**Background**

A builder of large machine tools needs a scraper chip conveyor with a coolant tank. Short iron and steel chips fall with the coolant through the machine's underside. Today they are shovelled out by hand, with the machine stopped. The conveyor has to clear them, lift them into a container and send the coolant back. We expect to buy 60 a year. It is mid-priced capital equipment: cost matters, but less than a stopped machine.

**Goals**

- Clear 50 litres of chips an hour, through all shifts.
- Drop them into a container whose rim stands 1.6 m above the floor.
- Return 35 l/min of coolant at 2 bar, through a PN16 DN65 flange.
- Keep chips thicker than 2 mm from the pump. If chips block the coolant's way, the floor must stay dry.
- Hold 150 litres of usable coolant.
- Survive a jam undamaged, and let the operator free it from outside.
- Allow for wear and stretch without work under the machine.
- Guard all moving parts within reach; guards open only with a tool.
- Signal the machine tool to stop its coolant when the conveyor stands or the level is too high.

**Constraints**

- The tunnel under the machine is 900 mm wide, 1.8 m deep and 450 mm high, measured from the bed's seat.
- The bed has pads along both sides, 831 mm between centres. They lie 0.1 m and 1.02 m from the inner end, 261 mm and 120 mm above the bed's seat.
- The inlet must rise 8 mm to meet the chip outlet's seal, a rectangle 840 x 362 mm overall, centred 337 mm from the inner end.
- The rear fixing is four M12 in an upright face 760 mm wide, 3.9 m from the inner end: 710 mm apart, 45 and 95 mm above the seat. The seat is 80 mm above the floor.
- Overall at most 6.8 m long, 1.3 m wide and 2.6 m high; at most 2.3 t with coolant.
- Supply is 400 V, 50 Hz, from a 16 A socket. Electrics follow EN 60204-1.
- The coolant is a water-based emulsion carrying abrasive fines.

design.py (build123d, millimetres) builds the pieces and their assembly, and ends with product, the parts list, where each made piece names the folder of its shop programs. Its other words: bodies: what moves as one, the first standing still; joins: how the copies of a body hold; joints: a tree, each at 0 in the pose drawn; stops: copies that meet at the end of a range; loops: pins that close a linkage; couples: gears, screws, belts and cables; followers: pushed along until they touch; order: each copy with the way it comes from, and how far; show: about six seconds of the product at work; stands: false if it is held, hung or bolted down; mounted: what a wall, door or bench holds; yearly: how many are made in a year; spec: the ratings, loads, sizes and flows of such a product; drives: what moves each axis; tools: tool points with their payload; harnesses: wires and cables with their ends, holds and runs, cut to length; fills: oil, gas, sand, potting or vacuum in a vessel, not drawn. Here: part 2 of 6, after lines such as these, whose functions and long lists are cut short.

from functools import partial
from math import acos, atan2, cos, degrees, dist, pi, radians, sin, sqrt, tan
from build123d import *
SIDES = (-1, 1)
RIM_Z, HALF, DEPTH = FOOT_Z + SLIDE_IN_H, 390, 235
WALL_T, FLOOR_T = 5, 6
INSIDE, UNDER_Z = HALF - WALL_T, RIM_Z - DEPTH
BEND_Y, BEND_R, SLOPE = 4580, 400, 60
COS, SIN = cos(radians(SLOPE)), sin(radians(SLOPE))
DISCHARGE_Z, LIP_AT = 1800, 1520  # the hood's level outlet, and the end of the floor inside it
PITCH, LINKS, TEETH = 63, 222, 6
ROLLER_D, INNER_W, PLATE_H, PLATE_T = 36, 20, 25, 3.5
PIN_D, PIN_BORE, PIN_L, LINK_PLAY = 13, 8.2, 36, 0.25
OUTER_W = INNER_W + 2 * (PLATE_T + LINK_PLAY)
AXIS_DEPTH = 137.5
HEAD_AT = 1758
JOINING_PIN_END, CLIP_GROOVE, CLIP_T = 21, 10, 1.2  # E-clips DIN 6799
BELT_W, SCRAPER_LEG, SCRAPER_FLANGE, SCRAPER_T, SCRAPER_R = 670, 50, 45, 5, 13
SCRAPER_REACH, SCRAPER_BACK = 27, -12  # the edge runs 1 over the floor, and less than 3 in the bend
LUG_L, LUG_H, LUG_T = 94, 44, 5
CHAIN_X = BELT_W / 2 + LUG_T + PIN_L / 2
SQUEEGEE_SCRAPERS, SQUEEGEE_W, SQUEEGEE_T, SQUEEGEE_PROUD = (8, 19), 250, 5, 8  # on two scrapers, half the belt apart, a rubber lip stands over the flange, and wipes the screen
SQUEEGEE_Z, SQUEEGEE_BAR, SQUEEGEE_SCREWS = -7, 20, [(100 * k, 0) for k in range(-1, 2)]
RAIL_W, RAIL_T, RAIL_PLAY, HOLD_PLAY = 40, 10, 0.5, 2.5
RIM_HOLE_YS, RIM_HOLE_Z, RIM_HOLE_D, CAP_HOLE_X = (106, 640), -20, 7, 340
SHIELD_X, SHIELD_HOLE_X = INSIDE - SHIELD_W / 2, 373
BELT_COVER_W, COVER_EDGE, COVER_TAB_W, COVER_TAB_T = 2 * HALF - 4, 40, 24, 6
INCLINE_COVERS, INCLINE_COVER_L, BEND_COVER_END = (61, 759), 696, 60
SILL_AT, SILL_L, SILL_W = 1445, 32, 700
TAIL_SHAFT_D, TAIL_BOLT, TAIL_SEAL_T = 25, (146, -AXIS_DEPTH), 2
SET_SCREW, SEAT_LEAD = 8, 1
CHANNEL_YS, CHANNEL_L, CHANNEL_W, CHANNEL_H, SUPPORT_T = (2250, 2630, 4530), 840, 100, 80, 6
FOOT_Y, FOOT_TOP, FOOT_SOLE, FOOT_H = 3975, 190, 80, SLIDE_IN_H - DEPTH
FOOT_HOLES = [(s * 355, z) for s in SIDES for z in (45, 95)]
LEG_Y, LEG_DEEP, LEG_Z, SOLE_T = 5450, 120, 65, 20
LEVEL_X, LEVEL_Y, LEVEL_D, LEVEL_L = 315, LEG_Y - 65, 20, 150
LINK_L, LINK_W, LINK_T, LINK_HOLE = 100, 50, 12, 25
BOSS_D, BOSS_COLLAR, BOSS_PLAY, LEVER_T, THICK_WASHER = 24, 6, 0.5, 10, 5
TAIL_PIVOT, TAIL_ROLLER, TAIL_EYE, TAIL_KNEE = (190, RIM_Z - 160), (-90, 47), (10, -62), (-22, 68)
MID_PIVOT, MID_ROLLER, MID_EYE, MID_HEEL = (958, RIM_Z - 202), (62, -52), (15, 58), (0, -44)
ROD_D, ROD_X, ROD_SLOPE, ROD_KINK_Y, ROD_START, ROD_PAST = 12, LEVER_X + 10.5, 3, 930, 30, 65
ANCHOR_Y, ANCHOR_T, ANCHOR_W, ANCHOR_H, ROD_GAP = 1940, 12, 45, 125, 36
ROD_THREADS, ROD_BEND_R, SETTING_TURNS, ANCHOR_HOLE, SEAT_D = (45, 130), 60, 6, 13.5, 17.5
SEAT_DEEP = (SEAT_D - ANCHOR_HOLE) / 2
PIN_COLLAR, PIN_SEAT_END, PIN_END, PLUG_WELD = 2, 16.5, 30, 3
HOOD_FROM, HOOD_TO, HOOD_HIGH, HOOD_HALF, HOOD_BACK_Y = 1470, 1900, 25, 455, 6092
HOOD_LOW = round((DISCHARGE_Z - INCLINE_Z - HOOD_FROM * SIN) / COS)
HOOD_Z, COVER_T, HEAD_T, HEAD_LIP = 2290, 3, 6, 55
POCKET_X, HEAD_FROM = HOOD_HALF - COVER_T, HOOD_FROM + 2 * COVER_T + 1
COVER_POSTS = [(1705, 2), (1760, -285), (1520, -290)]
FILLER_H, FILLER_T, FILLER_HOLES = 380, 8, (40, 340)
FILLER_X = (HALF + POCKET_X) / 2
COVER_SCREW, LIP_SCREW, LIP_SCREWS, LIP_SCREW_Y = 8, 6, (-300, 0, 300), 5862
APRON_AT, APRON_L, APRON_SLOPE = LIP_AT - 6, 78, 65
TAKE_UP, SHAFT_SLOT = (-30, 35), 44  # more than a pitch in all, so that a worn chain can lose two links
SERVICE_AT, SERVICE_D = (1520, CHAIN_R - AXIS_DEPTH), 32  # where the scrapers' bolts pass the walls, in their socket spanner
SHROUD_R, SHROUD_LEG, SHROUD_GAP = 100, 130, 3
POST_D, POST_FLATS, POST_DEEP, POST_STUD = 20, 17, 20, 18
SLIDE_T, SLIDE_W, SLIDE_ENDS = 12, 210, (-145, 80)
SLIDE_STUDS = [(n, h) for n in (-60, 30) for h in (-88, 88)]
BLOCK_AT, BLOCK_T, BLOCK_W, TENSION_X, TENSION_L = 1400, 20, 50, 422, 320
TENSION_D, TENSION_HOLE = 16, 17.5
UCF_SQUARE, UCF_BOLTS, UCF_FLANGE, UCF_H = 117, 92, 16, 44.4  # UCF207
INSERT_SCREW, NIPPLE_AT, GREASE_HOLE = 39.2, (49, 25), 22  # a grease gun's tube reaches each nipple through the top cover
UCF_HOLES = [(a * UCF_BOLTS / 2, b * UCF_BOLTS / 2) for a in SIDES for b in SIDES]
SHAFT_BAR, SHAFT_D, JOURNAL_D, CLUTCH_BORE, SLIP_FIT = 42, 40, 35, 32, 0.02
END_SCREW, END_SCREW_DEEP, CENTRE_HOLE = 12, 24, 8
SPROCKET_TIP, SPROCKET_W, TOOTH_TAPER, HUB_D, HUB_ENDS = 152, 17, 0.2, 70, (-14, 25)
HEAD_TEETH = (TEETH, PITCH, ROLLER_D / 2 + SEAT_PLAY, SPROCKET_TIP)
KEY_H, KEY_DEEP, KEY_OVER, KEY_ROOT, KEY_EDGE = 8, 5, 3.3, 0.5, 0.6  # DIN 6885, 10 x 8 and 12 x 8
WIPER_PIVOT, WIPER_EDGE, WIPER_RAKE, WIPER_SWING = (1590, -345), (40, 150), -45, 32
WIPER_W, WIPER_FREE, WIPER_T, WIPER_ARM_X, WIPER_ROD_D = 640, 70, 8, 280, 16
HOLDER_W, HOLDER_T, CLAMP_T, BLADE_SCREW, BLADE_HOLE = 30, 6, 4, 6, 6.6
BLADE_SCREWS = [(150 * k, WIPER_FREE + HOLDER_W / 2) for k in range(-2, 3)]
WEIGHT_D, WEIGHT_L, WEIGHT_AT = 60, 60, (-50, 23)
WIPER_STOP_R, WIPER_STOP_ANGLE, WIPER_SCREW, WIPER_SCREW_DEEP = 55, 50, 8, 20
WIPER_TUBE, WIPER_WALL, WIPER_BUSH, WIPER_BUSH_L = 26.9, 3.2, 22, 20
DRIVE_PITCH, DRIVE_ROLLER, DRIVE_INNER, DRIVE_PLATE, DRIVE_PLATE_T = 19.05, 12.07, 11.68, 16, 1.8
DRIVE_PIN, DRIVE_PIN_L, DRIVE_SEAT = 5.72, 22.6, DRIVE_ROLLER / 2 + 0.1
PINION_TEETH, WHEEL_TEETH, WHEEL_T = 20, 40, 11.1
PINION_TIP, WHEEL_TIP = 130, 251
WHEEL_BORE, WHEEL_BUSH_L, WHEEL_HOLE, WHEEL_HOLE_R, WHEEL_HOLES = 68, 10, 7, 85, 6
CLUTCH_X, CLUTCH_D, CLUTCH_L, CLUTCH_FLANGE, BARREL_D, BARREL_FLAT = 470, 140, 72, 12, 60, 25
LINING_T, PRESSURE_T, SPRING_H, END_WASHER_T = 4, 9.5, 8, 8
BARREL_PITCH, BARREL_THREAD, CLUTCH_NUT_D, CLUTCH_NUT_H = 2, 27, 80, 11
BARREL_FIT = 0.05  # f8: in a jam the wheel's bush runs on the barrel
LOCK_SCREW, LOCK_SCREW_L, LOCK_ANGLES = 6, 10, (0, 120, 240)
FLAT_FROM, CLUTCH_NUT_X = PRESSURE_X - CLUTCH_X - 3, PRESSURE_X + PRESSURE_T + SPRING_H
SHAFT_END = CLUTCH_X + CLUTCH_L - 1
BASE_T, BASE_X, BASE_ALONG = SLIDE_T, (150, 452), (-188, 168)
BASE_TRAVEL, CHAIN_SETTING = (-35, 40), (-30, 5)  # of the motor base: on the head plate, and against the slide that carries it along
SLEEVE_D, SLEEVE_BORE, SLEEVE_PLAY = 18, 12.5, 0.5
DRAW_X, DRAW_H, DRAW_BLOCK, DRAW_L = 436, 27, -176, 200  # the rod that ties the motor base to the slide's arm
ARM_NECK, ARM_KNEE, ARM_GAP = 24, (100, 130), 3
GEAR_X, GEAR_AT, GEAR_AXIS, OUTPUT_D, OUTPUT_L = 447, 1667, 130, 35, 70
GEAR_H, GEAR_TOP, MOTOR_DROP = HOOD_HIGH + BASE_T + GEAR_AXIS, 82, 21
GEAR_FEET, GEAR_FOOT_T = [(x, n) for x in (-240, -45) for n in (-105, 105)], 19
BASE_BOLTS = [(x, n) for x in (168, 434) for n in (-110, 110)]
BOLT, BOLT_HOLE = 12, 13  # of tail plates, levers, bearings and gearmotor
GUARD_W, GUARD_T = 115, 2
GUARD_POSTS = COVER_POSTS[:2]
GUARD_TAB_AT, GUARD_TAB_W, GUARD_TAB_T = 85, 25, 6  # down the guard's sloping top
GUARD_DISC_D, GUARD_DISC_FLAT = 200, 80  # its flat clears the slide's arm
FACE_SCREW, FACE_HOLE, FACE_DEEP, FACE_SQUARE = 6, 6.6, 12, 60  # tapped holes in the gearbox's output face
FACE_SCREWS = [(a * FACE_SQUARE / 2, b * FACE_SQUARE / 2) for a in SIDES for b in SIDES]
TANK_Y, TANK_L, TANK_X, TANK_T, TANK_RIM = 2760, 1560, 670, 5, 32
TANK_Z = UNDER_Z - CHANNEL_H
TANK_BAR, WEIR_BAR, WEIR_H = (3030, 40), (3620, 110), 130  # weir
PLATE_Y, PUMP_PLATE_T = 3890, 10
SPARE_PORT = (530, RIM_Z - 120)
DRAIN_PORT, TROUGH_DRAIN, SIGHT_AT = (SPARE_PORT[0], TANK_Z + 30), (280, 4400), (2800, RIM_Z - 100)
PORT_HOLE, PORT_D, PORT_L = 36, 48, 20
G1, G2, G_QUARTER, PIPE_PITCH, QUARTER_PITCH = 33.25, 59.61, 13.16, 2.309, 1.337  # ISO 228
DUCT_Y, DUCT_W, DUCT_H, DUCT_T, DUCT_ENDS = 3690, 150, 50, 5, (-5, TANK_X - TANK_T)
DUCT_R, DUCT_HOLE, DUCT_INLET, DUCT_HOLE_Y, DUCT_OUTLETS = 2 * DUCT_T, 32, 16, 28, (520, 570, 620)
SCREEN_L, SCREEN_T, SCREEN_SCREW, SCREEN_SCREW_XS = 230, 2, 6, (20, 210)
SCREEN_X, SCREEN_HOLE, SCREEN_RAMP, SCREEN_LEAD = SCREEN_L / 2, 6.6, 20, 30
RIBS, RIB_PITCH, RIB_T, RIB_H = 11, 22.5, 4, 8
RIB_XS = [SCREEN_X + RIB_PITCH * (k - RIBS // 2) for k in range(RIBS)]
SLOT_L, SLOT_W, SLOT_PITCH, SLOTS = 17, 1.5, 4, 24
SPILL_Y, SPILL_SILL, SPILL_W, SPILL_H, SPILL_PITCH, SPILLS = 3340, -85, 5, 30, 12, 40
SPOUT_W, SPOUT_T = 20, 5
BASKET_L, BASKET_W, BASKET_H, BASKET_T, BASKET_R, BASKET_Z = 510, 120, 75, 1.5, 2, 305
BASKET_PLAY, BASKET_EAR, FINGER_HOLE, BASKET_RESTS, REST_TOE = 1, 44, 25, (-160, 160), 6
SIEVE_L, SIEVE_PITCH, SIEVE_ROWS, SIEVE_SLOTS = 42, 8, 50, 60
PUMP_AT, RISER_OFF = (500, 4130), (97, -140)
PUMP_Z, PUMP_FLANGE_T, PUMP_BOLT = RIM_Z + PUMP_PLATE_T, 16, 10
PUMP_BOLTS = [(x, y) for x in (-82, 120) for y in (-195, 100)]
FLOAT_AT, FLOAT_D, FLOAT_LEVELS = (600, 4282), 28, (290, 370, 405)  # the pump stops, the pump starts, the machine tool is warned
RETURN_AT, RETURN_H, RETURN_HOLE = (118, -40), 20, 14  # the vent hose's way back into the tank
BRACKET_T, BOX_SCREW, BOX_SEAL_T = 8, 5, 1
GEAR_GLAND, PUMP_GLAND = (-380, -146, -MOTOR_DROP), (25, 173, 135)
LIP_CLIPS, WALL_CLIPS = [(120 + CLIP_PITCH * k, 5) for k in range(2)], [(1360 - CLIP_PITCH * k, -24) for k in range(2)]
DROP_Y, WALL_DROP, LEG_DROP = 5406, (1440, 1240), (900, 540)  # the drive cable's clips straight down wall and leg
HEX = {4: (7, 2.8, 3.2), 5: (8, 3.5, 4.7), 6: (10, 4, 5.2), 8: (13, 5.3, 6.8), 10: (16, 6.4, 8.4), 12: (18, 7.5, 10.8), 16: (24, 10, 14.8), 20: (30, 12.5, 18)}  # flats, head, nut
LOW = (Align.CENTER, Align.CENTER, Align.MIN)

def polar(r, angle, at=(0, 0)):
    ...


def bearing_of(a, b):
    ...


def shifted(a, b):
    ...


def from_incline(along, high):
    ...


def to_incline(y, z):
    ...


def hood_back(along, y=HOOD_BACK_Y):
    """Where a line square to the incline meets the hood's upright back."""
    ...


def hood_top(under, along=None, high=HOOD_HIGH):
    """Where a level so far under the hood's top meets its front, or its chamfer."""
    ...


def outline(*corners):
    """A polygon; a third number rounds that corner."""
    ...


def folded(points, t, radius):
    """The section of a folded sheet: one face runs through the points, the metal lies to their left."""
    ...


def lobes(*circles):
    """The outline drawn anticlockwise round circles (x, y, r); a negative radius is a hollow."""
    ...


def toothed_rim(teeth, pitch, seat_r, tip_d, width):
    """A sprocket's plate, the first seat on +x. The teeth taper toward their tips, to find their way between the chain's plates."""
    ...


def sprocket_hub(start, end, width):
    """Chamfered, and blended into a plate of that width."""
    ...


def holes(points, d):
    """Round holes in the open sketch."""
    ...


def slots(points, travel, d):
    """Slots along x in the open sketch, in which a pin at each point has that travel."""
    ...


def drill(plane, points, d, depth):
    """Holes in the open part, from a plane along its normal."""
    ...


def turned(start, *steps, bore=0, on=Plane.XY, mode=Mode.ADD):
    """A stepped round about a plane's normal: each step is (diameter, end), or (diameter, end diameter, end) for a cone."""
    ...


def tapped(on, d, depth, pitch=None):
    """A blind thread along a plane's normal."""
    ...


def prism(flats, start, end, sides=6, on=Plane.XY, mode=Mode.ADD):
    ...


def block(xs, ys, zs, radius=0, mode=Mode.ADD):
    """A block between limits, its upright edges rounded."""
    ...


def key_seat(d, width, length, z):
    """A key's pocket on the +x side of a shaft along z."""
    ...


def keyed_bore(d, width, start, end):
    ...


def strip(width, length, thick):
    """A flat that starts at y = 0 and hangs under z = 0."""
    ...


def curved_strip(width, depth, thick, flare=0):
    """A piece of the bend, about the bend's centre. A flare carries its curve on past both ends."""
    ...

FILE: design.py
def make_bend_cover():
    """Rolled about the bend's centre, with a straight end each way for its screws"""
    with BuildPart() as cover:
        add(curved_strip(BELT_COVER_W, -COVER_T, COVER_T))
        for angle, out in ((-90, -1), (SLOPE - 90, 1)):
            edge = [polar(r, angle) for r in (BEND_R, BEND_R - COVER_T)]
            extrude(Plane.YZ * outline(*edge, *[polar(out * BEND_COVER_END, angle + 90, p) for p in edge[::-1]]), BELT_COVER_W / 2, both=True)
            under = Plane((0, *polar(BEND_R, angle)), (1, 0, 0), (0, *polar(-1, angle)))
            drill(under, [(s * SHIELD_HOLE_X, out * BEND_COVER_END / 2) for s in SIDES], RIM_HOLE_D, COVER_T)
    return cover.part


def make_cover_tab():
    """It stands on the wall's inside, and takes a cover's screw"""
    with BuildPart() as tab:
        Box(COVER_TAB_W, COVER_TAB_W, COVER_TAB_T, align=LOW)
        Hole(LIP_SCREW / 2)
    return tab.part


def make_hood_sill():
    """It lies under the gap that the drive cable's clips need between the upper cover and the hood"""
    return strip(SILL_W, SILL_L, COVER_T)


# ---------------------------------------------------------------- supports


def make_foot_plate():
    with BuildPart() as plate:
        extrude(Plane.YZ * folded([(-FOOT_SOLE, FOOT_H), (-FOOT_SOLE, 0), (0, 0)], SUPPORT_T, 8), HALF - SUPPORT_T, both=True)
        drill(Plane.XZ.offset(FOOT_SOLE), FOOT_HOLES, 14, -SUPPORT_T)
    return plate.part


def make_foot_cheek():
    with BuildPart() as cheek:
        extrude(Plane.YZ * outline((0, 0), (0, FOOT_H), (-FOOT_TOP, FOOT_H), (-FOOT_SOLE, 0)), SUPPORT_T / 2, both=True)
    return cheek.part


def make_leg():
    """A channel whose flanges are cut to the slope and welded under the incline's walls."""
    y0, z0 = from_incline(0, -DEPTH)
    knee = SUPPORT_T + 8
    front, back = (z0 + (LEG_Y - y - y0) * SIN / COS - LEG_Z for y in (LEG_DEEP, knee))
    with BuildPart() as leg:
        extrude(folded([(HALF, -LEG_DEEP), (HALF, 0), (-HALF, 0), (-HALF, -LEG_DEEP)], SUPPORT_T, 8), back, dir=(0, 0, 1))
        extrude(Plane.YZ * outline((-LEG_DEEP, front), (-knee, back), (-LEG_DEEP, back)), HALF, both=True, mode=Mode.SUBTRACT)
        drill(Plane.YZ.offset(HALF), [(DROP_Y - LEG_Y, z - LEG_Z) for z in LEG_DROP], BOX_SCREW, -SUPPORT_T)
    return leg.part


def make_leg_sole():
    half = HALF - SUPPORT_T
    with BuildPart() as sole:
        with BuildSketch():
            add(outline((-half, -LEG_DEEP + 20), (half, -LEG_DEEP + 20), (half, -SUPPORT_T, 10), (-half, -SUPPORT_T, 10)))
            holes([(s * LEVEL_X, LEVEL_Y - LEG_Y) for s in SIDES], LEVEL_D)
        extrude(amount=SOLE_T)
    return sole.part


# ---------------------------------------------------------------- roller levers and lifting links


def pivot_boss(plate):
    """The washer seats on its spigot, and leaves a plate of that thickness free to swing."""
    end = BOSS_COLLAR + plate + BOSS_PLAY
    with BuildPart() as boss:
        turned(0, (40, BOSS_COLLAR), (BOSS_D - 0.2, end - 0.5), (BOSS_D - 0.2, BOSS_D - 1.2, end), bore=BOLT)
    return boss.part


def make_pivot_boss():
    return pivot_boss(LEVER_T)


def make_link_boss():
    return pivot_boss(LINK_T)


def lever(shape, roller, eye):
    with BuildPart() as plate:
        with BuildSketch(Plane.YZ):
            add(shape)
            holes([(0, 0)], BOSS_D)
            holes([roller], 16)
            holes([eye], BOLT)
        extrude(amount=LEVER_T / 2, both=True)
    return plate.part


def make_tail_lever():
    """It arches over the tail plate's bolt."""
    bolt = TAIL_BOLT[0] - TAIL_PIVOT[0], RIM_Z + TAIL_BOLT[1] - TAIL_PIVOT[1]
    return lever(lobes((*TAIL_EYE, 16), (0, 0, 24), (*TAIL_KNEE, 24), (*TAIL_ROLLER, 24), (*bolt, -21), (0, 0, 24)), TAIL_ROLLER, TAIL_EYE)


def make_middle_lever():
    return lever(lobes((*MID_HEEL, 24), (*MID_ROLLER, 20), (42, -12, -16), (*MID_EYE, 18), (0, 0, 25)), MID_ROLLER, MID_EYE)


def make_roller_pin():
    """Seat for a 6304 bearing, with an M12 end. It is plug-welded in the lever's back and dressed flush; the collar has no bead."""
    with BuildPart() as pin:
        turned(PLUG_WELD - LEVER_T, (14, 15.8, PLUG_WELD + 1 - LEVER_T), (15.8, 0), (27, PIN_COLLAR), (20, PIN_SEAT_END - 1), (20, 19, PIN_SEAT_END),
               (BOLT, PIN_END - 1.2), (BOLT, BOLT - 2.4, PIN_END))
    return pin.part


def make_rod_anchor():
    with BuildPart() as anchor:
        with BuildSketch(Plane.XZ):
            add(outline((0, -ANCHOR_H / 2), (ANCHOR_W, -ANCHOR_H / 2, 10), (ANCHOR_W, ANCHOR_H / 2, 10), (0, ANCHOR_H / 2)))
            holes([(ROD_X - HALF, s * ROD_GAP / 2) for s in SIDES], ANCHOR_HOLE)
        extrude(amount=ANCHOR_T / 2, both=True)
        for s in SIDES:
            seat = Plane((ROD_X - HALF, ANCHOR_T / 2, s * ROD_GAP / 2), z_dir=(0, 1, 0))
            turned(-SEAT_DEEP, (ANCHOR_HOLE, SEAT_D, 0), on=seat, mode=Mode.SUBTRACT)
    return anchor.part


def make_setting_nut():
    """DIN 6330 B, M12. Its nose seats in the anchor's countersink and lets the rod tilt."""
    with BuildPart() as nut:
        prism(HEX[ROD_D][0], 0, 18 - SEAT_DEEP)
        turned(-SEAT_DEEP, (ANCHOR_HOLE, SEAT_D, 0))
        Hole(ROD_D / 2)
    return nut.part


def make_long_rod():
    """Tempered bar, M12 at both ends. It is cranked over the middle lever, and bears 340 MPa there when the tail rollers carry alone."""
    with BuildPart() as rod:
        with BuildLine(Plane.YZ):
            FilletPolyline(*LONG_ROD, radius=ROD_BEND_R)
        with BuildSketch(Plane.XZ):
            Circle(ROD_D / 2)
        sweep()
    return rod.part


def make_short_rod():
    with BuildPart() as rod:
        with BuildSketch(Plane.XZ):
            Circle(ROD_D / 2)
        extrude(amount=-SHORT_ROD_L)
    return rod.part


def make_lifting_link():
    with BuildPart() as link:
        with BuildSketch(Plane.YZ):
            add(lobes((0, 0, LINK_W / 2), (0, -LINK_L, LINK_W / 2)))
            holes([(0, 0), (0, -LINK_L)], LINK_HOLE)
        extrude(amount=LINK_T / 2, both=True)
    return link.part


def make_rod_end():
    """ISO 12240-4, M12 female, its shank along +y."""
    with BuildPart() as housing:
        turned(-6, (32, 6), on=Plane.YZ)
        turned(12, (11, 17.5, 20), (17.5, 43), on=Plane.ZX)
        prism(19, 43, 50, on=Plane.ZX)
        Sphere(11.15, mode=Mode.SUBTRACT, rotation=(0, 90, 0))
        drill(Plane.ZX.offset(50), [(0, 0)], ROD_D, -24)
    return housing.part


def make_rod_end_ball():
    with BuildPart() as ball:
        Sphere(11.1)
        turned(-8, (24, 8), bore=12.05, mode=Mode.INTERSECT)
    return ball.part


def make_roller():
    with BuildPart() as roller:
        turned(0, (51.4, 52, 0.3), (52, 14.7), (52, 51.4, 15), bore=20)
    return roller.part


# ---------------------------------------------------------------- belt: y is the way of travel, +z the inside of the loop

PIN_YS = [(s * PITCH / 2, 0) for s in SIDES]


def link_plates(gap, sides=SIDES):
    with BuildSketch(*[Plane.YZ.offset(s * (gap + PLATE_T) / 2) for s in sides]) as sketch:
        SlotCenterToCenter(PITCH + 4, PLATE_H)
    extrude(sketch.sketch, PLATE_T / 2, both=True)


def make_inner_link():
    with BuildPart() as link:
        link_plates(INNER_W)
        for y, _ in PIN_YS:
            turned(-INNER_W / 2, (ROLLER_D, INNER_W / 2), on=Plane.YZ.shift_origin((0, y, 0)))
        drill(Plane.YZ.offset(-PIN_L / 2), PIN_YS, PIN_D + LINK_PLAY, PIN_L)
    return link.part


def make_outer_link():
    with BuildPart() as link:
        link_plates(OUTER_W)
        for y, _ in PIN_YS:
            turned(-PIN_L / 2, (PIN_D, PIN_L / 2), on=Plane.YZ.shift_origin((0, y, 0)))
        drill(Plane.YZ.offset(-PIN_L / 2), PIN_YS, PIN_BORE, PIN_L)
    return link.part


def make_joining_link():
    """Solid pins, riveted into one plate and grooved for the clips. It goes in from the belt's middle"""
    groove = OUTER_W / 2 + PLATE_T
    with BuildPart() as link:
        link_plates(OUTER_W, [-1])
        for y, _ in PIN_YS:
            turned(-PIN_L / 2, (PIN_D, groove), (CLIP_GROOVE, groove + CLIP_T + 0.05), (PIN_D, JOINING_PIN_END - 1), (PIN_D, PIN_D - 2, JOINING_PIN_END),
                   on=Plane.YZ.shift_origin((0, y, 0)))
    return link.part


def make_joining_plate():
    with BuildPart() as plate:
        link_plates(OUTER_W, [1])
        drill(Plane.YZ, PIN_YS, PIN_D + 0.05, PIN_L)
    return plate.part


def make_joining_clip():
    with BuildPart() as clip:
        turned(0, (20, CLIP_T), bore=CLIP_GROOVE)
        block((0, 10), (-4.2, 4.2), (0, CLIP_T), mode=Mode.SUBTRACT)
    return clip.part


def make_scraper():
    """Jammed at its middle until the clutch slips, it bears 655 MPa; the wear plate yields at 1200."""
    y, z = SCRAPER_BACK, SCRAPER_LEG - SCRAPER_REACH
    with BuildPart() as scraper:
        extrude(Plane.YZ * folded([(y + SCRAPER_FLANGE, z), (y, z), (y, -SCRAPER_REACH)], SCRAPER_T, SCRAPER_R), BELT_W / 2, both=True)
    return scraper.part


def make_scraper_lug():
    with BuildPart() as lug:
        with BuildSketch(Plane.YZ):
            with Locations((0, SCRAPER_LEG - SCRAPER_REACH - LUG_H / 2)):
                RectangleRounded(LUG_L, LUG_H, 8)
            holes(PIN_YS, 8.5)
        extrude(amount=LUG_T / 2, both=True)
    return lug.part


def squeegee_layer(top, thick, hole):
    """A layer of the pack on a scraper's back; it reaches so far over its row of screws"""
    with BuildPart() as layer:
        block((-SQUEEGEE_W / 2, SQUEEGEE_W / 2), (-SQUEEGEE_BAR / 2, top), (0, thick))
        drill(Plane.XY, SQUEEGEE_SCREWS, hole, thick)
    return layer.part


def make_squeegee_holder():
    return squeegee_layer(SQUEEGEE_BAR / 2, HOLDER_T, BLADE_SCREW)


def make_squeegee():
    """Rubber. It reaches 3 higher than the screen's underside, and bends back to wipe it; one of the two passes every six minutes"""
    return squeegee_layer(SCRAPER_LEG - SCRAPER_REACH + SQUEEGEE_PROUD - SQUEEGEE_Z, SQUEEGEE_T, BLADE_HOLE)


def make_squeegee_clamp():
    return squeegee_layer(SQUEEGEE_BAR / 2, CLAMP_T, BLADE_HOLE)


# ---------------------------------------------------------------- head shaft, take-up and wiper

SPROCKET_KEY, CLUTCH_KEY, SHAFT_COLLAR = (12, 36), (10, 56), CHAIN_X + HUB_ENDS[0]
SPROCKET_KEY_X, CLUTCH_KEY_X, HUB_SCREW = CHAIN_X + sum(HUB_ENDS) / 2, CLUTCH_X + 35, 17


def make_head_shaft():
    """The sprockets stand against the shoulders of its middle."""
    shoulder, near = HALF + SLIDE_T + 1.5, -HALF - SLIDE_T - UCF_H - 1.6
    seat, journal, end = (d - SLIP_FIT for d in (SHAFT_D, JOURNAL_D, CLUTCH_BORE))
    with BuildPart() as shaft:
        turned(near, (journal - 3, journal, near + 1.5), (journal, -shoulder), (seat - 1, seat, 1 - shoulder), (seat, -SHAFT_COLLAR),
               (SHAFT_BAR, SHAFT_COLLAR), (seat, shoulder - 1), (seat, seat - 1, shoulder), (journal, CLUTCH_X), (end, SHAFT_END - 1.5), (end, end - 3, SHAFT_END))
        for s in SIDES:
            key_seat(SHAFT_D, *SPROCKET_KEY, s * SPROCKET_KEY_X)
        key_seat(CLUTCH_BORE, *CLUTCH_KEY, CLUTCH_KEY_X)
        tapped(Plane.YX.offset(-SHAFT_END), END_SCREW, END_SCREW_DEEP)
        turned(near, (CENTRE_HOLE, 0, near + CENTRE_HOLE / 2), mode=Mode.SUBTRACT)
    return shaft.part


def make_head_sprocket():
    with BuildPart() as sprocket:
        toothed_rim(*HEAD_TEETH, SPROCKET_W)
        sprocket_hub(*HUB_ENDS, SPROCKET_W)
        keyed_bore(SHAFT_D, SPROCKET_KEY[0], *HUB_ENDS)
        drill(Plane.YZ, [(0, HUB_SCREW)], SET_SCREW, HUB_D / 2)
    return sprocket.part


def make_key(width, length):
    with BuildPart() as key:
        with BuildSketch(Plane.YZ):
            SlotOverall(length, width, rotation=90)
        extrude(amount=KEY_H)
        chamfer(key.edges().filter_by(Plane.YZ), KEY_EDGE)
    return key.part


def make_bearing_slide():
    """Its lock nuts are only snug: the tension rod alone moves and holds it, with the covers on"""
    with BuildPart() as slide:
        with BuildSketch(Plane.YZ):
            with Locations((sum(SLIDE_ENDS) / 2, 0)):
                RectangleRounded(SLIDE_ENDS[1] - SLIDE_ENDS[0], SLIDE_W, 8)
            holes([(0, 0)], SHAFT_SLOT)
            holes(UCF_HOLES, BOLT)
            slots(SLIDE_STUDS, [-end for end in TAKE_UP], BOLT_HOLE)
        extrude(amount=SLIDE_T / 2, both=True)
    return slide.part


def tension_block(foot, hole, width=BLOCK_W, top=20, thick=BLOCK_T):
    """It stands with its edge on a face that lies so far under the rod's axis."""
    half = width / 2
    with BuildPart() as lug:
        with BuildSketch(Plane.XZ):
            add(outline((-foot, -half), (top, -half, 8), (top, half, 8), (-foot, half)))
            holes([(0, 0)], hole)
        extrude(amount=thick / 2, both=True)
    return lug.part


def make_slide_lug():
    return tension_block(TENSION_X - HALF - SLIDE_T, TENSION_D)


def make_slide_arm():
    """The drive side's lug. It reaches out through the head plate and takes the motor base along"""
    foot, inner, outer, rod = HALF + SLIDE_T, DRAW_X - ARM_NECK / 2, DRAW_X + ARM_NECK / 2, AXIS_DEPTH + HOOD_HIGH + BASE_T + DRAW_H
    low, top = -BLOCK_W / 2, rod + ARM_NECK / 2
    with BuildPart() as arm:
        with BuildSketch(Plane.XZ):
            add(outline((foot, low), (outer, low, 8), (outer, top, 8), (inner, top, 8), (inner, ARM_KNEE[1], 10), (foot, ARM_KNEE[0])))
            holes([(TENSION_X, 0)], TENSION_D)
            holes([(DRAW_X, rod)], BOLT)
        extrude(amount=BLOCK_T / 2, both=True)
    return arm.part


def arm_notch(at, travel, zs):
    """Room in the open part's edge for the slide's arm, which has that travel."""
    ys = [at + end + s * (BLOCK_T / 2 + ARM_GAP) for end, s in zip(sorted(travel), SIDES)]
    block((DRAW_X - ARM_NECK / 2 - ARM_GAP, HOOD_HALF + ARM_NECK), ys, zs, 5, Mode.SUBTRACT)


def make_tension_block():
    return tension_block(TENSION_X - HALF, TENSION_HOLE)


def make_draw_block():
    """The two nuts on it set the drive chain's slack"""
    return tension_block(DRAW_H, BOLT_HOLE, 28, 14, BASE_T)


def make_bearing_housing():
    with BuildPart() as housing:
        with BuildSketch():
            RectangleRounded(UCF_SQUARE, UCF_SQUARE, 12.5)
            holes(UCF_HOLES, 14)
        extrude(amount=UCF_FLANGE)
        turned(UCF_FLANGE, (96, 88, 34))
        pad = Plane((0, 0, NIPPLE_AT[1]), z_dir=(1, 0, 0))
        turned(30, (12, NIPPLE_AT[0]), on=pad)
        turned(0, (3, NIPPLE_AT[0] - 8), (6, NIPPLE_AT[0]), on=pad, mode=Mode.SUBTRACT)
        drill(Plane.XY, [(0, 0)], 48.1, 34)
    return housing.part


def make_grease_nipple():
    with BuildPart() as nipple:
        turned(-5, (6, 0), (5, 6), (5, 6.5, 7.5), (6.5, 4, 10))
        prism(7, 0, 3)
        Hole(1)
    return nipple.part


def make_bearing_insert():
    with BuildPart() as insert:
        turned(1.5, (48, UCF_H))
        turned(1.5, (JOURNAL_D + 2, JOURNAL_D, 2.5), (JOURNAL_D, UCF_H), mode=Mode.SUBTRACT)
        drill(Plane.YZ, [(0, INSERT_SCREW)], SET_SCREW, JOURNAL_D)
    return insert.part


def make_wiper_rod():
    with BuildPart() as rod:
        turned(-INSIDE, (WIPER_ROD_D - 1, WIPER_ROD_D, 1 - INSIDE), (WIPER_ROD_D, INSIDE - 1), (WIPER_ROD_D, WIPER_ROD_D - 1, INSIDE))
        for end in (Plane.XY, Plane.YX):
            tapped(end.offset(-INSIDE), WIPER_SCREW, WIPER_SCREW_DEEP)
    return rod.part


def make_wiper_tube():
    with BuildPart() as tube:
        turned(1 - INSIDE, (WIPER_TUBE, INSIDE - 1), bore=WIPER_TUBE - 2 * WIPER_WALL)
        for end in (Plane.XY, Plane.YX):
            drill(end.offset(1 - INSIDE), [(0, 0)], WIPER_BUSH, WIPER_BUSH_L)
    return tube.part


def make_wiper_arm():
    seat = Location(WIPER_EDGE, WIPER_RAKE) * Pos(WIPER_FREE + HOLDER_W / 2, -WIPER_T - HOLDER_T)
    with BuildPart() as arm:
        with BuildSketch(Plane.YZ):
            add(lobes((0, 0, 22), (*tuple(seat.position)[:2], HOLDER_W / 2 - 2), (*WEIGHT_AT, WEIGHT_D / 2 + 8)))
            with Locations(seat):
                Rectangle(2 * HOLDER_W, HOLDER_W, align=(Align.CENTER, Align.MIN), mode=Mode.SUBTRACT)
            with BuildLine(mode=Mode.PRIVATE) as track:
                CenterArc((0, 0), WIPER_STOP_R, WIPER_STOP_ANGLE + 0.5, WIPER_SWING - 1)
            SlotArc(track.wire(), WIPER_ROD_D + 1, mode=Mode.SUBTRACT)
            holes([(0, 0)], WIPER_TUBE + 0.4)
        extrude(amount=WALL_T / 2, both=True)
    return arm.part


def make_wiper_weight():
    """It presses the blade on the scraper with about 10 N, and brings the wiper back."""
    with BuildPart() as weight:
        turned(0, (WEIGHT_D, WEIGHT_L))
    return weight.part


def blade_layer(start, thick, hole):
    """A layer of the blade's clamped pack, from so far behind the wiping edge."""
    with BuildPart() as layer:
        block((-WIPER_W / 2, WIPER_W / 2), (start, WIPER_FREE + HOLDER_W), (-thick, 0))
        drill(Plane.XY, BLADE_SCREWS, hole, -thick)
    return layer.part


def make_wiper_blade():
    """Rubber. Running forward, a scraper pushes it on its edge and swings the wiper; running back, it bends it down with 170 N and passes."""
    return blade_layer(0, WIPER_T, WIPER_T)


def make_blade_holder():
    return blade_layer(WIPER_FREE, HOLDER_T, BLADE_SCREW)


def make_blade_clamp():
    return blade_layer(WIPER_FREE, CLAMP_T, BLADE_HOLE)


# ---------------------------------------------------------------- hood


def make_head_plate():
    """The hood's front. It ties the walls together and carries the gearmotor."""
    with BuildPart() as plate:
        extrude(Plane.YZ * folded([polar(HEAD_LIP, -SLOPE, hood_top(COVER_T)), hood_top(COVER_T), (HEAD_FROM, HOOD_HIGH)], HEAD_T, 8), POCKET_X, both=True)
        drill(Plane.XY.offset(HOOD_HIGH), [(x, GEAR_AT + n) for x, n in BASE_BOLTS], BOLT_HOLE, -HEAD_T)
        arm_notch(ARM_AT, TAKE_UP, (HOOD_HIGH - HEAD_T, HOOD_HIGH))
        drill(Plane((0, *to_incline(LIP_SCREW_Y, HOOD_Z)), (1, 0, 0), (0, SIN, COS)), [(x, 0) for x in LIP_SCREWS], LIP_SCREW, -COVER_T - HEAD_T)
    return plate.part


def make_hood_lip():
    """It closes the hood's lower edge down to the rim, and stiffens the head plate under the gearmotor. Its seam is dressed flush where the motor base slides."""
    with BuildPart() as lip:
        block((-HALF, HALF), (0, HEAD_T), (0, HOOD_HIGH))
        drill(Plane.XZ, LIP_CLIPS, BOX_SCREW, -HEAD_T)
    return lip.part


def make_chute_apron():
    """The outlet's fourth side. Chips and coolant leave its lower edge, and don't creep down the floor's underside"""
    return strip(2 * INSIDE, APRON_L, COVER_T)


def make_top_cover():
    """Folded over the top and the back of the head; its origin is the back's lower edge."""
    back = HOOD_BACK_Y + COVER_T
    creases = [shifted(from_incline(*p), (-back, -DISCHARGE_Z)) for p in (hood_back(HOOD_TO, back), hood_top(0, HOOD_TO), polar(6, -SLOPE, hood_top(0)))]
    with BuildPart() as cover:
        extrude(Plane.YZ * folded([(0, 0), *creases], COVER_T, COVER_T), POCKET_X - 0.5, both=True)
        drill(Plane.XZ, [(s * FILLER_X, z) for s in SIDES for z in FILLER_HOLES], 10, COVER_T)
        drill(Plane.XY.offset(HOOD_Z - DISCHARGE_Z), [(x, LIP_SCREW_Y - back) for x in LIP_SCREWS], LIP_SCREW + 1.5, -COVER_T)
        chamfer_face = Plane((0, *shifted(from_incline(HOOD_TO, -AXIS_DEPTH), (-back, -DISCHARGE_Z))), (1, 0, 0), (0, COS, SIN))
        drill(chamfer_face, [(s * (HALF + SLIDE_T + NIPPLE_AT[1]), 0) for s in SIDES], GREASE_HOLE, -COVER_T)
    return cover.part


def make_sprocket_guard():
    """A hoop inside the top cover, round the chain where it lies on the sprocket"""
    with BuildPart() as guard:
        with BuildSketch(Plane.YZ):
            for r, mode in ((SHROUD_R, Mode.ADD), (SHROUD_R - COVER_T, Mode.SUBTRACT)):
                with BuildLine():
                    Polyline((0, r), (-SHROUD_LEG, r), (-SHROUD_LEG, -r), (0, -r))
                    ThreePointArc((0, -r), (r, 0), (0, r))
                make_face(mode=mode)
        extrude(amount=RAIL_W / 2, both=True)
    return guard.part


def make_back_filler():
    with BuildPart() as filler:
        with BuildSketch(Plane.XZ):
            Rectangle(POCKET_X - HALF, FILLER_H, align=(Align.CENTER, Align.MIN))
            holes([(0, z) for z in FILLER_HOLES], COVER_SCREW)
        extrude(amount=FILLER_T)
    return filler.part


def side_cover():
    """It covers the bearing slide; its lower edge is folded in to the wall, round the tension rod."""
    flat = HOOD_FROM + 2 * COVER_T
    with BuildPart() as cover:
        with BuildSketch(Plane.YZ):
            add(outline((flat + 1, HOOD_HIGH), (flat + 1, HOOD_LOW), to_incline(HOOD_BACK_Y + COVER_T, DISCHARGE_Z), (*hood_back(HOOD_TO, HOOD_BACK_Y + COVER_T), 6),
                        (*hood_top(0, HOOD_TO), 6), (*hood_top(0), 14)))
            holes(COVER_POSTS, 9)
        extrude(amount=-COVER_T)
        extrude(Plane.XY.offset(HOOD_LOW) * folded([(HALF + 1 - HOOD_HALF, HOOD_FROM), (0, HOOD_FROM), (0, flat + 1)], COVER_T, COVER_T), HOOD_HIGH - HOOD_LOW, dir=(0, 0, 1))
        extrude(Plane.XZ.offset(-HOOD_FROM) * lobes((TENSION_X - HOOD_HALF, -AXIS_DEPTH, 10), (HALF - HOOD_HALF, -AXIS_DEPTH, 10)), COVER_T, dir=(0, 1, 0), mode=Mode.SUBTRACT)
    return cover.part


def make_side_cover():
    with BuildPart() as cover:
        mirror(side_cover(), Plane.YZ)
    return cover.part


def make_drive_side_cover():
    """It stays on under the drive, so the wall's service hole goes on through it"""
    with BuildPart() as cover:
        add(side_cover())
        with BuildSketch(Plane.YZ):
            add(lobes(*[(HEAD_AT + end, -AXIS_DEPTH, SHAFT_SLOT / 2) for end in TAKE_UP]))
        extrude(amount=-COVER_T, mode=Mode.SUBTRACT)
        drill(Plane.YZ, [SERVICE_AT], SERVICE_D, -COVER_T)
    return cover.part


def make_service_plug():
    with BuildPart() as plug:
        turned(-10, (SERVICE_D - 2, SERVICE_D + 1, -COVER_T), (SERVICE_D, 0), (SERVICE_D + 6, SERVICE_D + 4, 2))
        drill(Plane.XY, [(0, 0)], SERVICE_D - 3, -10)
    return plug.part


def make_cover_post():
    top = POCKET_X - HALF
    with BuildPart() as post:
        turned(0, (POST_D, top - 0.5), (POST_D, POST_D - 1, top))
        tapped(Plane.YX.offset(-top), COVER_SCREW, POST_DEEP)
    return post.part


def make_guard_back():
    with BuildPart() as back:
        with BuildSketch(Plane.YZ):
            add(outline(*[(*p, 8) for p in GUARD_SHAPE]))
            slots([(HEAD_AT, -AXIS_DEPTH)], TAKE_UP, SHAFT_SLOT)
            slots([(GEAR_AT, GEAR_H)], BASE_TRAVEL, SHAFT_SLOT)
            holes(GUARD_POSTS, 9)
        extrude(amount=GUARD_T)
    return back.part


def make_guard_disc():
    """It rides with the gearbox, and covers the shaft's slot in the guard's back wherever the motor base stands."""
    with BuildPart() as disc:
        with BuildSketch(Plane.YZ):
            Circle(GUARD_DISC_D / 2)
            split(bisect_by=Plane.ZX.offset(-GUARD_DISC_FLAT))
            holes([(0, 0)], SHAFT_SLOT)
            holes(FACE_SCREWS, FACE_HOLE)
        extrude(amount=GUARD_T)
    return disc.part


def make_guard_tab():
    """It stands on the guard's back, and takes the screw in the guard's sloping top."""
    with BuildPart() as tab:
        Box(GUARD_TAB_W, GUARD_TAB_W, GUARD_TAB_T, align=LOW)
        Hole(LIP_SCREW / 2)
    return tab.part


def make_guard_post():
    """Its M8 stud holds the guard's back and the side cover."""
    with BuildPart() as post:
        prism(POST_FLATS, 0, GUARD_W)
        turned(-POST_STUD, (COVER_SCREW - 2, COVER_SCREW, 1 - POST_STUD), (COVER_SCREW, 0))
        tapped(Plane.YX.offset(-GUARD_W), COVER_SCREW, POST_DEEP)
    return post.part


def guard_band(corners):
    with BuildPart() as band:
        extrude(Plane.YZ * folded(corners, GUARD_T, 6), GUARD_W, dir=(1, 0, 0))
    return band.part


def make_guard_front_band():
    with BuildPart() as band:
        add(guard_band([GUARD_SEAMS[1], GUARD_SHAPE[5], GUARD_SHAPE[0], GUARD_SEAMS[0]]))
        drill(Plane(GUARD_TOP), [(0, 0)], LIP_SCREW + 1.5, -GUARD_T)
    return band.part


def make_guard_rear_band():
    return guard_band([GUARD_SEAMS[0], *GUARD_SHAPE[1:5], GUARD_SEAMS[1]])


def make_guard_face():
    with BuildPart() as face:
        with BuildSketch(Plane.YZ):
            add(outline(*[(*p, 8) for p in GUARD_SHAPE]))
            holes(GUARD_POSTS, 9)
        extrude(amount=GUARD_T)
    return face.part


# ---------------------------------------------------------------- drive


def make_motor_base():
    """It slides on four sleeves, and rides with the take-up. Set against the slide's arm, it changes the drive chain's centres by 11."""
    with BuildPart() as base:
        block(BASE_X, BASE_ALONG, (0, BASE_T), 8)
        with BuildSketch():
            with Locations(*[(x, n - sum(BASE_TRAVEL) / 2) for x, n in BASE_BOLTS]):
                SlotCenterToCenter(BASE_TRAVEL[1] - BASE_TRAVEL[0], SLEEVE_D + SLEEVE_PLAY, rotation=90)
        extrude(amount=BASE_T, mode=Mode.SUBTRACT)
        arm_notch(ARM_AT - GEAR_AT, [-end for end in CHAIN_SETTING], (0, BASE_T))
        drill(Plane.XY, [(GEAR_X + x, n) for x, n in GEAR_FEET], BOLT, BASE_T)
    return base.part


def make_base_sleeve():
    """The base's bolt is tight on it, and the base stays free under the washer"""
    return make_ring(SLEEVE_BORE, SLEEVE_D, BASE_T + SLEEVE_PLAY)


def make_gearmotor():
    """Foot-mounted helical gearbox with a frame 80 motor. The origin is on the axis, at the output face."""
    motor = Plane.YZ.shift_origin((0, 0, -MOTOR_DROP))
    flank = [(85, -GEAR_AXIS), (85, -70, 20), (100, -20, 40), (70, GEAR_TOP, 40)]
    with BuildPart() as case:
        end_view = outline(*flank, *[(-y, *rest) for y, *rest in flank[::-1]])
        extrude(Plane.YZ.offset(-225) * end_view, 165, dir=(1, 0, 0))
        block((-257, -28), (-125, 125), (-GEAR_AXIS, GEAR_FOOT_T - GEAR_AXIS), 12)
        block((-205, -80), (-38, 38), (GEAR_TOP, GEAR_TOP + 6), 10)
        turned(-60, (160, 140, -20), (110, 0), on=Plane.YZ)
        turned(-490, (120, 156, -470), (156, -395), (136, -275), (160, -262), (140, -240), (160, -225), on=motor)
        with BuildSketch(motor.offset(-395)):
            with PolarLocations(72, 24):
                Rectangle(12, 4)
        extrude(amount=115)
        for angle in range(45, 360, 90):  # the fan cowl's screws
            turned(76, (8, 79.5), (8, 5, 81), on=Plane((-405, 0, -MOTOR_DROP), z_dir=(0, *polar(1, angle))))
        block((-410, -305), (-122, -60), (-50 - MOTOR_DROP, 50 - MOTOR_DROP), 8)
        block((-385, -295), (-22, 22), (66 - MOTOR_DROP, 80 - MOTOR_DROP), 3)
        turned(122, (24, 130), (20, -GEAR_GLAND[1]), on=Plane((GEAR_GLAND[0], 0, GEAR_GLAND[2]), z_dir=(0, -1, 0)))
        turned(6, (20, 16), on=Plane((-140, 20, GEAR_TOP)))
        drill(Plane.XY.offset(-GEAR_AXIS), GEAR_FEET, 13.5, GEAR_FOOT_T)
        drill(Plane.YZ, [(0, 0)], OUTPUT_D + 0.1, -60)
        drill(Plane.YZ, FACE_SCREWS, FACE_SCREW, -FACE_DEEP)
    return case.part


OUTPUT_KEY_AT = 40

def make_gearmotor_shaft():
    with BuildPart() as shaft:
        turned(-59.9, (OUTPUT_D, OUTPUT_L - 1), (OUTPUT_D, OUTPUT_D - 2, OUTPUT_L))
        key_seat(OUTPUT_D, *CLUTCH_KEY, OUTPUT_KEY_AT)
    return shaft.part


PINION_HUB, PINION_SCREW = (-28, 13), -17


def make_drive_pinion():
    with BuildPart() as pinion:
        toothed_rim(PINION_TEETH, DRIVE_PITCH, DRIVE_SEAT, PINION_TIP, WHEEL_T)
        sprocket_hub(*PINION_HUB, WHEEL_T)
        keyed_bore(OUTPUT_D, CLUTCH_KEY[0], *PINION_HUB)
        drill(Plane.YZ, [(0, PINION_SCREW)], SET_SCREW, HUB_D / 2)
    return pinion.part


def make_drive_wheel():
    with BuildPart() as wheel:
        toothed_rim(WHEEL_TEETH, DRIVE_PITCH, DRIVE_SEAT, WHEEL_TIP, WHEEL_T)
        turned(-WHEEL_T / 2, (WHEEL_BORE + 2, WHEEL_BORE, 1 - WHEEL_T / 2), (WHEEL_BORE, WHEEL_T / 2), mode=Mode.SUBTRACT)
        with PolarLocations(WHEEL_HOLE_R, WHEEL_HOLES):
            Hole(WHEEL_HOLE / 2)
    return wheel.part


def make_drive_chain():
    links = [Location(polar(DRIVE_PITCH / 2, bearing_of(a, b), a), bearing_of(a, b)) for a, b in zip(DRIVE_PINS, DRIVE_PINS[1:] + DRIVE_PINS)]
    with BuildPart() as chain:
        for layer in (0, 1):
            with BuildSketch(*[Plane.YZ.offset(s * (DRIVE_INNER / 2 + (layer + 0.5) * DRIVE_PLATE_T)) for s in SIDES]):
                with Locations(*links[layer::2]):
                    SlotCenterToCenter(DRIVE_PITCH, DRIVE_PLATE - layer)
            extrude(amount=DRIVE_PLATE_T / 2, both=True)
        for d, length in ((DRIVE_ROLLER, DRIVE_INNER), (DRIVE_PIN, DRIVE_PIN_L)):
            with BuildSketch(Plane.YZ):
                with Locations(*DRIVE_PINS):
                    Circle(d / 2)
            extrude(amount=length / 2, both=True)
    return chain.part


def make_clutch_hub():
    """Its barrel has a flat that drives the pressure plate, and an M60 x 2 end for the setting nut."""
    barrel = BARREL_D - BARREL_FIT
    with BuildPart() as hub:
        turned(0, (CLUTCH_D, CLUTCH_FLANGE), (barrel, CLUTCH_L - 1.5), (barrel, barrel - 3, CLUTCH_L))
        keyed_bore(CLUTCH_BORE, CLUTCH_KEY[0], 0, CLUTCH_L)
        block((-BARREL_D, -BARREL_FLAT), (-BARREL_D, BARREL_D), (FLAT_FROM, CLUTCH_L), mode=Mode.SUBTRACT)
    return hub.part


def make_pressure_plate():
    with BuildPart() as plate:
        turned(0, (CLUTCH_D, PRESSURE_T), bore=BARREL_D + 0.4)
        block((-BARREL_D / 2 - 5, -BARREL_FLAT - 0.2), (-BARREL_FLAT, BARREL_FLAT), (0, PRESSURE_T))
    return plate.part


def make_disc_spring():
    """125 x 61 x 5, 9 high when free. Pressed by 1 it gives 14 kN, and the two linings slip at 400 N m."""
    with BuildPart() as spring:
        revolve(Plane.XZ * outline((30.5, SPRING_H - 5), (60, 0), (62.5, 0), (62.5, 5), (33, SPRING_H), (30.5, SPRING_H)), Axis.Z)
    return spring.part


def make_clutch_nut():
    """Three brass-tipped screws lock it on the thread, at any angle: the barrel's flat lies under one of them at most."""
    with BuildPart() as nut:
        turned(0, (73, CLUTCH_NUT_D, 2), (CLUTCH_NUT_D, CLUTCH_NUT_H), bore=BARREL_D)
        with PolarLocations(CLUTCH_NUT_D / 2, 4, 45):
            Box(6, 7, CLUTCH_NUT_H, align=LOW, mode=Mode.SUBTRACT)
        for angle in LOCK_ANGLES:
            drill(Plane.YZ.rotated((0, 0, angle)), [(0, CLUTCH_NUT_H / 2)], LOCK_SCREW, CLUTCH_NUT_D / 2)
    return nut.part


# ---------------------------------------------------------------- tank: x = 0 is the trough's wall

TANK_W, TANK_H = TANK_X - HALF, RIM_Z - TANK_Z
SIGHT_HOLES = (-63.5, 63.5)


def make_tank_shell():
    with BuildPart() as shell:
        section = folded([(0, 25 - DEPTH), (0, -TANK_H), (TANK_W, -TANK_H), (TANK_W, 0), (TANK_W - TANK_RIM, 0)], TANK_T, TANK_T)
        extrude(Plane.XZ * section, TANK_L - 2 * TANK_T, dir=(0, 1, 0))
        drill(Plane.YZ.offset(TANK_W), [(SIGHT_AT[0] - TANK_Y - TANK_T, SIGHT_AT[1] - RIM_Z + z) for z in SIGHT_HOLES], 11, -TANK_T)
    return shell.part


def tank_end(*ports):
    with BuildPart() as end:
        with BuildSketch(Plane.XZ):
            add(outline((0, 0), (0, -TANK_H, 2 * TANK_T), (TANK_W, -TANK_H, 2 * TANK_T), (TANK_W, 0, 2 * TANK_T)))
            holes([shifted(port, (-HALF, -RIM_Z)) for port in ports], PORT_HOLE)
        extrude(amount=-TANK_T)
    return end.part


def make_tank_front():
    """Its low port drains the settling room ahead of the weir"""
    return tank_end(SPARE_PORT, DRAIN_PORT)


def make_tank_back():
    return tank_end(DRAIN_PORT)


def make_tank_bar():
    return strip(TANK_W - TANK_RIM, TANK_BAR[1], TANK_T)


def make_weir_bar():
    return strip(TANK_W - TANK_RIM, WEIR_BAR[1], TANK_T)


def make_weir():
    """It keeps settled fines from the pump"""
    low, step = TANK_T - TANK_H, 25 - DEPTH
    with BuildPart() as weir:
        extrude(Plane.XZ * outline((0, low + WEIR_H), (0, step), (TANK_T, step), (TANK_T, low, 6), (TANK_W - TANK_T, low, 6), (TANK_W - TANK_T, low + WEIR_H)), TANK_T, dir=(0, 1, 0))
    return weir.part


def make_pump_plate():
    with BuildPart() as plate:
        block((HALF - PUMP_AT[0], TANK_X - 10 - PUMP_AT[0]), (PLATE_Y - PUMP_AT[1], TANK_Y + TANK_L - PUMP_AT[1]), (-PUMP_PLATE_T, 0), 4)
        extrude(lobes((0, 0, 86), (*RISER_OFF, 36)), PUMP_PLATE_T, dir=(0, 0, -1), mode=Mode.SUBTRACT)
        drill(Plane.XY, PUMP_BOLTS, PUMP_BOLT, -PUMP_PLATE_T)
        drill(Plane.XY, [RETURN_AT], RETURN_HOLE, -PUMP_PLATE_T)
        drill(Plane.XY, [(FLOAT_AT[0] - PUMP_AT[0], FLOAT_AT[1] - PUMP_AT[1])], G1, -PUMP_PLATE_T)
    return plate.part


def make_tank_socket():
    """ISO 228 G1."""
    with BuildPart() as socket:
        turned(0, (PORT_D, PORT_L - 1), (PORT_D, PORT_D - 2, PORT_L), bore=G1)
    return socket.part


def make_tank_plug():
    with BuildPart() as plug:
        turned(-16, (G1, 0), (40, 5))
        prism(17, -6, 5, mode=Mode.SUBTRACT)
    return plug.part


def make_sight_glass():
    with BuildPart() as glass:
        with BuildSketch(Plane.YZ):
            SlotOverall(165, 34, rotation=90)
        extrude(amount=18)
        fillet(glass.faces().sort_by(Axis.X)[-1].edges(), 4)
        drill(Plane.YZ, [(0, z) for z in SIGHT_HOLES], 10.5, 18)
        drill(Plane.YZ.offset(12), [(0, z) for z in SIGHT_HOLES], 24, 6)
    return glass.part


def make_sight_glass_bolt(length):
    """Hollow: the coolant reaches the glass through it"""
    with BuildPart() as bolt:
        add(make_bolt(10, length))
        drill(Plane.XY.offset(-length), [(0, 0)], 4, length - 3)
        drill(Plane.YZ.offset(-5), [(0, -6)], 3, 10)
    return bolt.part


def make_coolant_duct():
    """It lies between the two runs of the belt, and is welded to the trough's wall and the tank's outer wall: a jam at its end that slips the clutch gives 40 MPa.
    Coolant rises into it through the holes over the screen, and leaves through those in the tank"""
    with BuildPart() as duct:
        with BuildSketch(Plane.YZ.offset(DUCT_ENDS[0])):
            RectangleRounded(DUCT_W, DUCT_H, DUCT_R)
            RectangleRounded(DUCT_W - 2 * DUCT_T, DUCT_H - 2 * DUCT_T, DUCT_R - DUCT_T, mode=Mode.SUBTRACT)
        extrude(amount=DUCT_ENDS[1] - DUCT_ENDS[0])
        # The inlets lie between the screen's ribs, so that each rib has solid metal behind it
        drill(Plane.XY.offset(-DUCT_H / 2), [(x + RIB_PITCH / 2, row * DUCT_HOLE_Y) for x in RIB_XS[:-1] for row in (-1, 0, 1)], DUCT_INLET, DUCT_T)
        drill(Plane.XY.offset(-DUCT_H / 2), [(x, s * DUCT_HOLE_Y) for x in DUCT_OUTLETS for s in SIDES], DUCT_HOLE, DUCT_H)
        drill(Plane.XZ.offset(-DUCT_W / 2), [(x, 0) for x in SCREEN_SCREW_XS], SCREEN_SCREW, DUCT_W)
    return duct.part


def make_duct_cap():
    with BuildPart() as cap:
        with BuildSketch(Plane.YZ):
            RectangleRounded(DUCT_W, DUCT_H, DUCT_R)
        extrude(amount=-DUCT_T)
    return cap.part


def screen_inside():
    """The corners of the screen's inside, from one side of the duct round to the other."""
    half, low = DUCT_W / 2, -DUCT_H / 2 - RIB_H
    corners = [(half, DUCT_H / 2 - DUCT_R), (half, low + SCREEN_RAMP * tan(radians(SCREEN_LEAD))), (half - SCREEN_RAMP, low)]
    return corners + [(-y, z) for y, z in corners[::-1]]


def make_screen():
    """A tray under the duct. Its closed sides lie on the duct's, and a ramp each way leads chips under it.
    Only its underside, which the squeegees wipe, is slotted: 61 cm2 are open"""
    with BuildPart() as screen:
        extrude(Plane.YZ * folded(screen_inside(), SCREEN_T, SCREEN_T), SCREEN_L, dir=(1, 0, 0))
        with BuildSketch(Plane.XY.offset(-DUCT_H / 2 - RIB_H)):
            with Locations((SCREEN_X, 0)), GridLocations(RIB_PITCH, SLOT_PITCH, RIBS - 1, SLOTS):
                Rectangle(SLOT_L, SLOT_W)
        extrude(amount=-SCREEN_T, mode=Mode.SUBTRACT)
        drill(Plane.XZ.offset(-DUCT_W), [(x, 0) for x in SCREEN_SCREW_XS], SCREEN_HOLE, 2 * DUCT_W)
    return screen.part


def make_screen_rib():
    """It props the screen against the duct, so what is wedged under the screen loads no screw. The outer two close the tray's ends"""
    _, knee, heel, *_ = screen_inside()
    tip = polar((RIB_H - SLOT_W) / sin(radians(SCREEN_LEAD)), bearing_of(heel, knee), heel)
    corners = [(tip[0], -DUCT_H / 2), tip, (*heel, SCREEN_T)]
    with BuildPart() as rib:
        extrude(Plane.YZ * outline(*corners, *[(-y, *rest) for y, *rest in corners[::-1]]), RIB_T / 2, both=True)
    return rib.part


def make_spill_spout():
    """It leads what spills through the grate clear of the wall, into the basket"""
    return strip(SPILLS * SPILL_PITCH + 2 * SPILL_W, SPOUT_W, SPOUT_T)


def make_spill_basket():
    """It strains what spills through the grate as finely as the screen does, and lifts out to be emptied"""
    half = BASKET_W / 2
    with BuildPart() as basket:
        extrude(Plane.XZ * folded([(-half, BASKET_H), (-half, 0), (half, 0), (half, BASKET_H)], BASKET_T, BASKET_R), BASKET_L / 2, both=True)
        with BuildSketch():
            with GridLocations(SIEVE_ROWS, SIEVE_PITCH, 2, SIEVE_SLOTS):
                Rectangle(SIEVE_L, SLOT_W)
        extrude(amount=BASKET_T, mode=Mode.SUBTRACT)
    return basket.part


def make_basket_end():
    """Its ear has a hole for a finger"""
    corners = [(BASKET_W / 2, 0, BASKET_R + BASKET_T), (BASKET_W / 2, BASKET_H), (BASKET_EAR / 2, BASKET_H, 5), (BASKET_EAR / 2, BASKET_H + BASKET_EAR, 15)]
    with BuildPart() as end:
        with BuildSketch(Plane.XZ):
            add(outline(*corners, *[(-x, *rest) for x, *rest in corners[::-1]]))
            holes([(0, BASKET_H + BASKET_EAR / 2)], FINGER_HOLE)
        extrude(amount=BASKET_T / 2, both=True)
    return end.part
